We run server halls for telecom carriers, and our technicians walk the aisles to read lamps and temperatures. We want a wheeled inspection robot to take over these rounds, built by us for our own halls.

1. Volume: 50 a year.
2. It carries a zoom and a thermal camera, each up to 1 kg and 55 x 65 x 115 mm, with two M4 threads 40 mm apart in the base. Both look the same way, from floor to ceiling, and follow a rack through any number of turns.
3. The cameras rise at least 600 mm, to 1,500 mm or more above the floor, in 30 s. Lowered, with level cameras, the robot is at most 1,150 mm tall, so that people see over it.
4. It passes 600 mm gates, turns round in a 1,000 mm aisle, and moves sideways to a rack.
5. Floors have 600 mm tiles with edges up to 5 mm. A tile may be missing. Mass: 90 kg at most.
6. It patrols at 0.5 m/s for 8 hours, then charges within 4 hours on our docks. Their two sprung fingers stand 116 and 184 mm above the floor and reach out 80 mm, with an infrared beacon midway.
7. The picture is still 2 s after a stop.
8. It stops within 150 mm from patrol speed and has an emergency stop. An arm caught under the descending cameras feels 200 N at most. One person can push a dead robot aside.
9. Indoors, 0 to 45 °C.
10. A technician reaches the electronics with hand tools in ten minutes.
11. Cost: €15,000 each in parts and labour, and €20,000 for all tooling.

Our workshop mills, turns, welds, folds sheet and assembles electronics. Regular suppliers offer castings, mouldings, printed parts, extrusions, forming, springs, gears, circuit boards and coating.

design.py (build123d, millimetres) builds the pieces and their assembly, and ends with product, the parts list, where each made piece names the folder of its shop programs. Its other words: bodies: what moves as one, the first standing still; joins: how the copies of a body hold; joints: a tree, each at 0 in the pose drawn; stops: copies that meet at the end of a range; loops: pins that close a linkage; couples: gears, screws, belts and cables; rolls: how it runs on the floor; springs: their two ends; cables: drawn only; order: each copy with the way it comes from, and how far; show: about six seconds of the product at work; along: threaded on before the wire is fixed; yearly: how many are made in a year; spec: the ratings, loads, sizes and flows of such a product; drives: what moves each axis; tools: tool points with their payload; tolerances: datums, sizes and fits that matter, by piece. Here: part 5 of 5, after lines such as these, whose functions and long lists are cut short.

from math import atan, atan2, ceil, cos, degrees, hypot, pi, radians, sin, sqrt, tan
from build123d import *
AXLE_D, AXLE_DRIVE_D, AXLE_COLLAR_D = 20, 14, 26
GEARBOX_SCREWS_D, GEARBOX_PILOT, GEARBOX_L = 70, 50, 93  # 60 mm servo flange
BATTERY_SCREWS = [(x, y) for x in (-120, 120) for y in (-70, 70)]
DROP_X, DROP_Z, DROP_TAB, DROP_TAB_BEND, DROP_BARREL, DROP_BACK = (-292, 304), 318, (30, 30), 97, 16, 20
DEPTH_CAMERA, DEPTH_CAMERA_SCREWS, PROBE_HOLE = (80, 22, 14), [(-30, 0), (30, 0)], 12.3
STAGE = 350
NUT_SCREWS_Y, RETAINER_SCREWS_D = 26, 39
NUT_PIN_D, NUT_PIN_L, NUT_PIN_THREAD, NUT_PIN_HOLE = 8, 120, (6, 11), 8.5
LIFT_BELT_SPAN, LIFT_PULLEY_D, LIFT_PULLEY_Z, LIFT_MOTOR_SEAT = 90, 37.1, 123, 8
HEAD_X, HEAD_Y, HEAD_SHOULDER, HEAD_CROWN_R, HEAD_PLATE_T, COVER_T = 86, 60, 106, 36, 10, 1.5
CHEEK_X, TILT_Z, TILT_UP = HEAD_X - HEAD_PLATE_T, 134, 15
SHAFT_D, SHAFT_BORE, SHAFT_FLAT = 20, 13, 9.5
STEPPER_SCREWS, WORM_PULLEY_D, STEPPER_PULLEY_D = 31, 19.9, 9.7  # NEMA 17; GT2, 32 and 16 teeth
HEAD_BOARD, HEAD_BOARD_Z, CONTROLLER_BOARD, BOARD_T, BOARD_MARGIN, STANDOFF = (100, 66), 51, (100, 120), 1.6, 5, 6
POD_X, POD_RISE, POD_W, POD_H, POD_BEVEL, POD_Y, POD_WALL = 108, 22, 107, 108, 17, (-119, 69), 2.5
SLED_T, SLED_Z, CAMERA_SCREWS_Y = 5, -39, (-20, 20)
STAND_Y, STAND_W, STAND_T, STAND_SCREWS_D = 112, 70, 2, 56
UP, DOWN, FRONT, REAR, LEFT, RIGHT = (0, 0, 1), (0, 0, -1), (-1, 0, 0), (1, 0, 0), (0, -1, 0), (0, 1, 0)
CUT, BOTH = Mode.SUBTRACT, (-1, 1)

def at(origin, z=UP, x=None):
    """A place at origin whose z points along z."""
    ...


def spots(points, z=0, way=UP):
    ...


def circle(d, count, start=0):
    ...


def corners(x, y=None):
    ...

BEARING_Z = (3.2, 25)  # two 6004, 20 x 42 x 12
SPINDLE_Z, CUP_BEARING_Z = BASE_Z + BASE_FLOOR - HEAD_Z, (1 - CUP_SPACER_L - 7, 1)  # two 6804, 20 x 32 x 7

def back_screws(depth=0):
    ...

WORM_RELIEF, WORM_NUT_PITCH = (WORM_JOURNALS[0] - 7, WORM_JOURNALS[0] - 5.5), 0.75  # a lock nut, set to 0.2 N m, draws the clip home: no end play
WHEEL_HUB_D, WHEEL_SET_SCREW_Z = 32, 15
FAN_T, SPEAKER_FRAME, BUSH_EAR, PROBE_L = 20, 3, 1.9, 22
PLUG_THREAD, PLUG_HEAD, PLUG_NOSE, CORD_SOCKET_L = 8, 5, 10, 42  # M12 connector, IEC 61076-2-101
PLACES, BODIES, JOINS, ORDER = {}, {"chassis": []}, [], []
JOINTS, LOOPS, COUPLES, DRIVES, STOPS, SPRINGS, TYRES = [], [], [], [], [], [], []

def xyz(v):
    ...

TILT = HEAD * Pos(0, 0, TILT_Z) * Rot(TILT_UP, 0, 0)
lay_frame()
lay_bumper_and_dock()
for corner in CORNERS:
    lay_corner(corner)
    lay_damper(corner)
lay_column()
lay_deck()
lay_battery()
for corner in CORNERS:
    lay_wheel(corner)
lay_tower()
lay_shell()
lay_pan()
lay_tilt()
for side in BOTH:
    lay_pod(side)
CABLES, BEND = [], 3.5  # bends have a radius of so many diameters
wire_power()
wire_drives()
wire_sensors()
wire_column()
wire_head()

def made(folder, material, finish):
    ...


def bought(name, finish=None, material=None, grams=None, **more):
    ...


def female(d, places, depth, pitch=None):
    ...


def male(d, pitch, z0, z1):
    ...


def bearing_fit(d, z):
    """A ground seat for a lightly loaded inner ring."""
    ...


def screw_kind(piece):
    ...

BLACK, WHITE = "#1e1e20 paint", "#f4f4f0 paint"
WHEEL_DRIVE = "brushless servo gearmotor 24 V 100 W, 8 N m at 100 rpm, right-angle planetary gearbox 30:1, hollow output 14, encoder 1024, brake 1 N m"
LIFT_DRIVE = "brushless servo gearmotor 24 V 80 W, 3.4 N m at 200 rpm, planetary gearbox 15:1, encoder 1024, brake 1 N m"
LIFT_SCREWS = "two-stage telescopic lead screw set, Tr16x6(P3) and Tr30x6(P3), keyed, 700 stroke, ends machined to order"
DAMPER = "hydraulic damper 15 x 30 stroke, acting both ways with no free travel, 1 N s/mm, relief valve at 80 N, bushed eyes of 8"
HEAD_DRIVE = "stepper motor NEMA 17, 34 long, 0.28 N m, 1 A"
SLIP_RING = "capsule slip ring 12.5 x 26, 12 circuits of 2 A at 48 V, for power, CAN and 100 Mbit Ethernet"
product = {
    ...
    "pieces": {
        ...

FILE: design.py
        "Hub cap": made("hub_cap", "aluminium 6061-T6", "aluminium"),
        "Roller sleeve": made("roller_sleeve", "aluminium 6061-T6", "aluminium"),
        "Roller tread": made("roller_tread", "TPU", "#35322e plastic"),
        "Shell": made("shell", "ABS", WHITE),
        "Tower": made("tower", "ABS", WHITE),
        "Tower bracket": made("tower_bracket", "aluminium 5052-H32", "aluminium"),
        "Lidar hood": made("lidar_hood", "PA12", WHITE),
        "Headlamp housing": made("headlamp_housing", "PA12", "dark grey plastic"),
        "Headlamp lens": made("headlamp_lens", "acrylic", "#d5d5d0 plastic"),
        "Column foot": made("column_foot", "aluminium 6061-T6", "aluminium"),
        "Bearing retainer": made("bearing_retainer", "steel DC01", "zinc steel"),
        "Fixed tube": made("fixed_tube", "aluminium 6063-T6", "aluminium"),
        "Middle tube": made("middle_tube", "aluminium 6063-T6", "aluminium"),
        "Top tube": made("top_tube", "aluminium 6063-T6", "aluminium"),
        "Middle tube floor": made("middle_tube_floor", "aluminium 6061-T6", "aluminium"),
        "Top tube floor": made("top_tube_floor", "aluminium 6061-T6", "aluminium"),
        "Top plate": made("top_plate", "aluminium 6061-T6", "aluminium"),
        "Guide pad": made("guide_pad", "acetal (POM)", "white plastic"),
        "Guide strip": made("guide_strip", "acetal (POM)", "white plastic"),
        "Sprung pad": made("sprung_pad", "acetal (POM)", "white plastic"),
        "Sprung strip": made("sprung_strip", "acetal (POM)", "white plastic"),
        "Inner cord tube": made("inner_cord_tube", "PVC", "grey plastic"),
        "Middle cord tube": made("middle_cord_tube", "PVC", "grey plastic"),
        "Outer cord tube": made("outer_cord_tube", "PVC", "grey plastic"),
        "Fixed collar": made("fixed_collar", "acetal (POM)", "light grey plastic"),
        "Middle collar": made("middle_collar", "acetal (POM)", "light grey plastic"),
        "Column brace": made("column_brace", "steel DC01", "zinc steel"),
        "Pan base": made("pan_base", "aluminium 6061-T6", WHITE),
        "Pan spindle": made("pan_spindle", "steel C45", "blackened steel"),
        "Bearing cup": made("bearing_cup", "aluminium 6061-T6", "aluminium"),
        "Cup spacer": made("cup_spacer", "aluminium 6061-T6", "aluminium"),
        "Spindle spacer": made("spindle_spacer", "aluminium 6061-T6", "aluminium"),
        "Slip ring driver": made("slip_ring_driver", "aluminium 5052-H32", "aluminium"),
        "Head floor": made("head_floor", "aluminium 6061-T6", "aluminium"),
        "Drive cheek": made("drive_cheek", "aluminium 6061-T6", WHITE),
        "Board cheek": made("board_cheek", "aluminium 6061-T6", WHITE),
        "Head cover": made("head_cover", "aluminium 5052-H32", WHITE),
        "Worm bracket": made("worm_bracket", "structural steel S355", "zinc steel"),
        "Worm": made("worm", "alloy steel 42CrMo4", "steel"),
        "Home vane": made("home_vane", "aluminium 6061-T6", "black anodised aluminium"),
        "Tilt shaft": made("tilt_shaft", "stainless steel 303", "stainless steel"),
        "Pod hub": made("pod_hub", "aluminium 6061-T6", WHITE),
        "Zoom pod tube": made("zoom_pod_tube", "aluminium 6063-T6", WHITE),
        "Thermal pod tube": made("thermal_pod_tube", "aluminium 6063-T6", WHITE),
        "Pod lid": made("pod_lid", "aluminium 5052-H32", WHITE),
        "Pod bezel": made("pod_bezel", "aluminium 6061-T6", WHITE),
        "Camera sled": made("camera_sled", "aluminium 6063-T6", "aluminium"),
        "Controller board": made("controller_board", "FR4", "green plastic"),
        "Head board": made("head_board", "FR4", "green plastic"),
        "Wheel gearmotor": bought(WHEEL_DRIVE, "dark grey paint", "aluminium", 2000, threads=female(5, spots(circle(GEARBOX_SCREWS_D, 4, 45)), 12)),
        "Wheel gearbox output": bought(WHEEL_DRIVE, "steel", "steel", 100),
        "Damper": bought(DAMPER, "black paint", "steel", 55),
        "Damper rod": bought(DAMPER, "chrome", "steel", 20),
        "Lift gearmotor": bought(LIFT_DRIVE, "dark grey paint", "aluminium", 1700, threads=female(5, spots(circle(GEARBOX_SCREWS_D, 4, 45), 0, DOWN), 12)),
        "Lift gearmotor shaft": bought(LIFT_DRIVE, "steel", "steel", 70),
        "Lower lift screw": bought(LIFT_SCREWS, "steel", "steel", 600, threads=male(12, 1, -16, -24)),
        "Lower lift nut": bought(LIFT_SCREWS, "bronze", "phosphor bronze", 260),
        "Hollow lift screw": bought(LIFT_SCREWS, "steel", "steel", 850),
        "Upper lift nut": bought(LIFT_SCREWS, "bronze", "phosphor bronze", 170, threads=female(NUT_PIN_THREAD[0], spots([(0, side * NUT_SCREWS_Y) for side in BOTH]), 8)),
        "Lift screw pulley": bought("timing pulley HTD 5M, 24 teeth, 15 wide, bore 10", "aluminium", "aluminium", 50, threads=female(4, [at((LIFT_PULLEY_D / 2, 0, 9), REAR)], 13)),
        "Lift motor pulley": bought("timing pulley HTD 5M, 24 teeth, 15 wide, bore 14", "aluminium", "aluminium", 46, threads=female(4, [at((LIFT_PULLEY_D / 2, 0, 9), REAR)], 11)),
        "Lift belt": bought("timing belt HTD 300-5M-15", "black rubber", "rubber", 18),
        "Stepper": bought(HEAD_DRIVE, "dark grey paint", "steel", 210, threads=female(3, spots(corners(STEPPER_SCREWS / 2), 0, DOWN), 6)),
        "Stepper shaft": bought(HEAD_DRIVE, "steel", "steel", 6),
        "Worm wheel": bought("throated worm wheel, module 1, 50 teeth, right-handed, CuSn12, bored 20 H7 and tapped M6", "bronze", "phosphor bronze", 175,
                             threads=female(6, [at((0, -WHEEL_HUB_D / 2, WHEEL_SET_SCREW_Z), LEFT)], 6)),
        "Worm pulley": bought("timing pulley GT2, 32 teeth, bore 8", "aluminium", "aluminium", 12, threads=female(3, [at((9, 0, 4.5), REAR)], 5)),
        "Stepper pulley": bought("timing pulley GT2, 16 teeth, bore 5", "aluminium", "aluminium", 4, threads=female(3, [at((6.5, 0, 4.5), REAR)], 4)),
        "Head belt": bought("timing belt GT2 140 x 6", "black rubber", "rubber", 1.2),
        "Bearing 6004 inner ring": bought("BEARING 6004"),
        "Bearing 6004 outer ring": bought("BEARING 6004"),
        "Bearing 6804 inner ring": bought("BEARING 6804"),
        "Bearing 6804 outer ring": bought("BEARING 6804"),
        "Bearing 7001 inner ring": bought("angular contact ball bearing 7001, 12 x 28 x 8", "steel", "bearing steel 100Cr6", 6),
        "Bearing 7001 outer ring": bought("angular contact ball bearing 7001, 12 x 28 x 8", "steel", "bearing steel 100Cr6", 16),
        "Bearing F698 inner ring": bought("flanged ball bearing F698-2RS, 8 x 19 x 6", "steel", "bearing steel 100Cr6", 2),
        "Bearing F698 outer ring": bought("flanged ball bearing F698-2RS, 8 x 19 x 6", "steel", "bearing steel 100Cr6", 6),
        "Pivot bush": bought("flanged plain bush 14 x 16 x 17, steel-backed PTFE", "bronze", "phosphor bronze", 8),
        "Roller bush": bought("flanged plain bush 5 x 6 x 6, self-lubricating polymer", "dark grey plastic", "PA6-GF30", 0.1),
        "Linear bush": bought("flanged linear ball bush LMH10", "steel", "steel", 50),
        "Stop washer": bought("large washer ISO 7093 M5", "zinc steel", "steel", 1.5),
        "Pad shim": bought("shim washer 10 x 24, picked from 0.1 to 2 thick", "steel", "stainless steel 304", 2.9),
        "Strip shim": bought("self-adhesive steel shim 60 x 24, picked from 0.1 to 2 thick", "steel", "stainless steel 304", 11),
        "Wave spring": bought("crest-to-crest wave spring 14 x 10, free length 4.5, 15 N at 2", "stainless steel", "stainless spring steel 301", 0.4),
        "Ring terminal": bought("crimp ring terminal M5, angled, 4 mm2", "tin", "copper", 3),
        "Cable tie mount": bought("self-adhesive cable tie mount 20 x 20 with tie", "black plastic", "PA6", 1.5),
        "Nut M4": bought("ISO4032 M4"),
        "V-ring seal": bought("V-ring seal 20", "black rubber", "rubber NBR", 1),
        "Rubber buffer": bought("conical buffer 16 x 12 with M6 stud, polyurethane 95 Shore A", "black rubber", "rubber PU", 6, threads=male(6, 1, 0, -8)),
        "Battery": bought("lithium-ion battery pack 25.2 V 50 Ah (7S10P of 21700) with BMS, thermistor, 40 A fuse, blind-mate plug and a 15 A charge port that is dead until a charger feeds it",
                          "black plastic", "ABS", 6800, threads=female(5, spots(BATTERY_SCREWS, 0, DOWN), 10)),
        "Battery socket": bought("blind-mate drawer socket, two poles of 50 A and two of 20 A, with contacts that float 2 mm", "black plastic", "PBT-GF30", 45),
        "Computer": bought("fanless industrial computer 12 V 25 W with Ethernet, CAN and IMU", "dark grey paint", "aluminium", 1400),
        "Servo driver": bought("servo driver 18-36 V 15 A with a 24 V input of its own for logic and brake, CANopen, encoder input, two-channel safe torque off, and brake output with release input", "dark blue paint", "aluminium", 260),
        "Converter": bought("DC-DC converter 18-36 V to 12 V 10 A", "aluminium", "aluminium", 300),
        "Rail converter": bought("buck-boost DC-DC converter 18-36 V to regulated 24 V 6 A", "aluminium", "aluminium", 270),
        "Router": bought("5G and Wi-Fi router 12 V 6 W with aerials", "black plastic", "ABS", 260),
        "Safety relay": bought("configurable safety relay 24 V, two channels, delayed outputs, contactor monitoring, muting, automatic or manual restart for each input, Ethernet", "yellow plastic", "PA6", 240),
        "Contactor": bought("DC contactor 60 A with mirror contact and timed precharge, coil 24 V with suppressor", "black plastic", "PBT-GF30", 300),
        "Fuse block": bought("fuse block 32 V with two buses of three ways: 30 A, 10 A and 10 A; 3 A, 3 A and 1 A", "grey plastic", "PA6", 170),
        "Brake supply": bought("DC backup supply 24 V 2 A with its own 15 Wh store and charger", "grey plastic", "ABS", 250),
        "Lidar": bought("lidar scanner 270 degrees, 12 V 4 W, Ethernet, with protective field outputs", "black plastic", "PC", 260, threads=female(4, spots(circle(STAND_SCREWS_D, 4, 45), 0, DOWN), 8)),
        "Sonar": bought("ultrasonic range sensor M18, 5 V", "dark grey plastic", "ABS", 8, threads=male(18, 1, 0, -14)),
        "Sonar nut": bought("sensor nut M18 x 1", "black plastic", "PA6", 1, threads=female(18, spots([(0, 0)], 4), 4, 1)),
        "Cable sleeve": bought("rubber sleeve grommet 13 x 9", "black rubber", "rubber", 1),
        "Bumper switch": bought("inductive proximity switch M12, 24 V, normally closed, 10 mm range on all metals (factor 1)", "nickel", "brass", 22, threads=male(12, 1, 0, -20)),
        "Climate sensor": bought("temperature and humidity probe M12, 5 V", "white plastic", "PC", 8, threads=male(12, 1, 0, -12)),
        "Drop sensor": bought("laser floor sensor M18, class 1, 24 V, background suppression, 400 mm range", "black plastic", "ABS", 20, threads=male(18, 1, 0, -DROP_BARREL)),
        "Depth camera": bought("time-of-flight depth camera, 100 x 60 degrees, 0.1 to 2 m, USB, 5 V 2 W", "black plastic", "aluminium", 45, threads=female(4, spots(DEPTH_CAMERA_SCREWS, 0, DOWN), 8)),
        "Dock receiver": bought("infrared docking beacon receiver M12, 5 V", "dark grey plastic", "PC", 6, threads=male(12, 1, 0, -PROBE_L)),
        "Limit switch": bought("magnetic limit switch 24 V", "black plastic", "PA6", 4),
        "Home sensor": bought("photoelectric slot sensor, home switch, 5 V", "black plastic", "PC", 3),
        "Network switch": bought("Ethernet switch module, three ports, 12 V pass-through", "dark grey paint", "aluminium", 70, threads=female(3, back_screws(COVER_T), 6)),
        "Zoom camera": bought("zoom camera block 1920 x 1080, 30x, 12 V 4 W", "black plastic", "aluminium", 340, threads=female(4, spots([(0, y) for y in CAMERA_SCREWS_Y], 0, DOWN), 8)),
        "Thermal camera": bought("thermal camera 384 x 288, -20 to 150 C, 12 V 3 W", "black plastic", "aluminium", 300, threads=female(4, spots([(0, y) for y in CAMERA_SCREWS_Y], 0, DOWN), 8)),
        "Zoom window": bought("coated glass window 58 x 3", "clear", "glass", 20),
        "Thermal window": bought("germanium window 58 x 3", "#2a2a33 plastic", "glass", 42),
        "Display": bought("touch display module 6 inch, 12 V 3 W", "#101012 plastic", "glass", 190),
        "Headlamp LED panel": bought("LED lamp panel 24 V 3 W on aluminium", "white plastic", "aluminium", 25),
        "Status lamp": bought("LED dome lamp 24 V 1 W, green, for a 22 mm hole", "#3fe06a plastic", "PC", 55, threads=male(22, 1.5, 0, -14)),
        "Stop button": bought("emergency stop button, two NC contacts, for a 22 mm hole", "#e2431c plastic", "PA6", 40, threads=male(22, 1.5, 4, -14)),
        "Stop button collar": bought("yellow collar for a 22 mm stop button", "yellow plastic", "PA6", 6),
        "Reset button": bought("push button 24 V, for a 22 mm hole", "dark grey plastic", "PA6", 22, threads=male(22, 1.5, 0, -14)),
        "Main switch": bought("battery isolator switch 50 A, for a 22 mm hole", "black plastic", "PA6", 70, threads=male(22, 1.5, 0, -14)),
        "Brake release switch": bought("key switch 24 V 3 A, for a 22 mm hole", "black plastic", "PA6", 45, threads=male(22, 1.5, 0, -14)),
        "Panel nut": bought("panel nut M22 x 1.5", "black plastic", "PA6", 2, threads=female(22, spots([(0, 0)], 5), 5, 1.5)),
        "Fan": bought("fan 60 mm, 24 V 1.5 W", "black plastic", "PBT-GF30", 45),
        "Loudspeaker": bought("loudspeaker 8 ohm 3 W", "black plastic", "ABS", 70),
        "Grommet": bought("rubber grommet 30 x 25", "black rubber", "rubber", 3),
        "Rotor grommet": bought("rubber grommet 8 x 5", "black rubber", "rubber", 0.3),
        "Cord grip": bought("split rubber cord grip 20, for two cords of 4", "black rubber", "rubber", 4),
        "Slip ring": bought(SLIP_RING, "black plastic", "PC", 7),
        "Slip ring rotor": bought(SLIP_RING, "black plastic", "PC", 2),
        "Head plug": bought("M12 panel plug, 12 poles of 1.5 A, shielded, M16 x 1.5", "nickel", "brass", 18, threads=male(16, 1.5, 0, -PLUG_THREAD) + male(12, 1, PLUG_HEAD, PLUG_HEAD + PLUG_NOSE)),
        "Cord socket": bought("M12 cable socket, 12 poles of 1.5 A, shielded", "black plastic", "TPU", 14, threads=female(12, spots([(0, 0)], 0, DOWN), PLUG_NOSE + 1, 1)),
        "Magnet": bought("MAGNET 6x3"),
        "Roller axle": bought("shoulder screw 5 x 62, M4, ground, length to order", "chrome", "stainless steel 304", 11, threads=male(4, 0.7, -62, -69)),
        "Pivot screw": screw_kind("Cap screw M8x60"),
        "Nut pin": bought("shoulder screw 8 x 120, M6", "blackened steel", "steel", 55, threads=male(NUT_PIN_THREAD[0], 1, -NUT_PIN_L, -NUT_PIN_L - NUT_PIN_THREAD[1])),
        "Drive key": bought("parallel key DIN 6885 A 5 x 5 x 20", "steel", "steel", 4),
        "Wheel key": bought("parallel key DIN 6885 A 6 x 6 x 45", "steel", "steel", 12),
        "Axle circlip": bought("circlip DIN 471 20 x 1.2", "blackened steel", "spring steel", 1.5),
        "Cup circlip": bought("constant-section retaining ring without lugs, for a 32 bore with a 33.7 x 1.3 groove, 2.4 x 1.15", "blackened steel", "spring steel", 2, flexible=True),
        "Worm clip": bought("DIN6799 7", flexible=True),
        "Dowel": bought("ISO2338 4x12"),
        "Wheel dowel": bought("ISO2338 6x12"),
        "Insert M4": bought("INSERT M4x8"),
        "Standoff": bought("hexagon standoff M3 x 6, male-female", "brass", "brass", 1, threads=male(3, 0.5, 0, -4) + female(3, spots([(0, 0)], STANDOFF), 5)),
        "Clinch nut M4": bought("CLINCH M4"),
        "Clinch nut M5": bought("CLINCH M5"),
        "Lock nut M4": bought("ISO10511 M4"),
        "Lock nut M5": bought("ISO7040 M5"),
        "Lock nut M8": bought("ISO7040 M8"),
        "Thin nut M12": bought("ISO4035 M12x1"),
        "Lock nut M12": bought("bearing lock nut M12 x 1 with locking insert", "steel", "steel", 10, threads=female(12, spots([(0, 0)], 7.5), 7.5, 1)),
        "Worm nut": bought("bearing lock nut M8 x 0.75 with locking insert", "steel", "steel", 6, threads=female(8, spots([(0, 0)], 6.5), 6.5, WORM_NUT_PITCH)),
        "Lock nut M20": bought("bearing lock nut KM4, M20 x 1, with locking insert", "steel", "steel", 19, threads=female(20, spots([(0, 0)], 6), 6, 1)),
        **{piece: screw_kind(piece) for piece in PLACES if " screw M" in piece},
    },
    "bodies": BODIES,
    "joins": JOINS,
    "joints": JOINTS,
    "loops": LOOPS,
    "stops": STOPS,
    "couples": COUPLES,
    "springs": SPRINGS,
    "drives": DRIVES,
    # The drivers hold it to 0.5 m/s on patrol and 0.3 with the column raised, and to a creep of 0.1 sideways, backward and within 0.4 m of what lidar, sonars or depth camera see.
    # At a creep they limit the push to 130 N, and stop when the wheels are held back.
    # The computer's IMU stops it at a lean of 3 degrees more than the floor's. The mecanum wheels also move it sideways and turn it on the spot
    "rolls": {"along": list(FRONT), "wheels": TYRES},
    "tools": [{"on": f"{kind} pod tube-1", "at": xyz((TILT * Pos(side * (POD_X + POD_W / 2), 0, POD_RISE)).position), "payload_kg": 1} for side, kind in ((1, "Zoom"), (-1, "Thermal"))],
    # Rails. Battery 25.2 V (21 to 29.4), 40 A fuse, through its socket and the main switch to the fuse block's first bus; the dock's contacts charge it at 15 A (4 mm2), in about 3 hours.
    #   30 A: contactor, then two chains of servo drivers (15 A peak each; 2 x 2.5 mm2), four for the wheels and one for the lift.
    #     Each motor's cable carries its phases, encoder and 24 V brake.
    #   10 A: converter, 12 V 10 A, for the router and the computer, which feeds lidar, depth camera and display through their cables.
    #   10 A: rail converter, regulated 24 V 6 A, for the second bus. Every 24 V part hangs on this: 70 W on patrol, 105 with all at work.
    #   3 A: controller board: lamp, headlamps, fans, loudspeaker, six sonars, dock receiver, climate probe and the lift's two limit switches; and by the red spring cord
    #     (24 V, motor rail, CAN) and the slip ring the head board: two stepper drivers of 1 A on the motor rail, two home sensors, 12 V 1 A for switch and cameras.
    #   3 A: safety relay, and by its chain the drivers' logic and the brakes. At any stop the drivers ramp down at 2.5 m/s2, about half of what lifts a wheel (75 mm from patrol speed);
    #     after 0.3 s the relay takes away their torque on two channels, and the brakes close.
    #     The lidar's protective field stops it so and no more: 2 s after the field is clear the relay lets go by itself and tells the computer, which sounds a warning and drives on.
    #     The stop button, the bumper switches and the four drop sensors latch. They also drop the contactor, whose mirror contact the relay watches, and by two contacts in series the head's motor rail,
    #     and the computer calls for help. The reset button closes the relay again; held down, it mutes all but the stop button, to back off at a creep.
    #   1 A: brake supply. With the drives off, or the battery flat or out, the key switch in the rear wall lets it open the four wheel brakes, for half an hour of pushing.
    # CAN runs from the computer through the five drivers and the controller board to the head board; Ethernet to router, lidar, safety relay and, by the blue cord and the slip ring, the cameras.
    "cables": CABLES,
    "order": ORDER,
    "tolerances": {"Axle": bearing_fit(AXLE_D, BEARING_Z[1]), "Pan spindle": bearing_fit(SHAFT_D, CUP_BEARING_Z[1]), "Tilt shaft": bearing_fit(SHAFT_D, CHEEK_X)},
    "show": [
        {"move": {"lift": -2 * STAGE, "pan": 90, "tilt": -TILT_UP}, "seconds": 1.5},
        {"move": {"roll": 600}, "seconds": 1.5},
        {"move": {"pan": 0, "tilt": -55, "lift": -STAGE}, "seconds": 1},
        {"move": {"lift": 0, "tilt": 40}, "seconds": 1},
        {"move": {"pan": 180, "tilt": -TILT_UP}, "seconds": 1.5},
        {"light": True, "seconds": 0.5},
    ],
    # On patrol: electronics and lamps 59 W, converters 8, wheel brakes 26, drivers 10, relay and contactor 6, steppers 6, traction 20. Eight hours take 86 % of the pack's 1260 Wh.
    "spec": {"size": [705, 460, 1760], "grams": 81000, "volts": 25.2, "watts": 135, "run_hours": 8, "use": "indoor, vehicle", "celsius": [0, 45]},
}
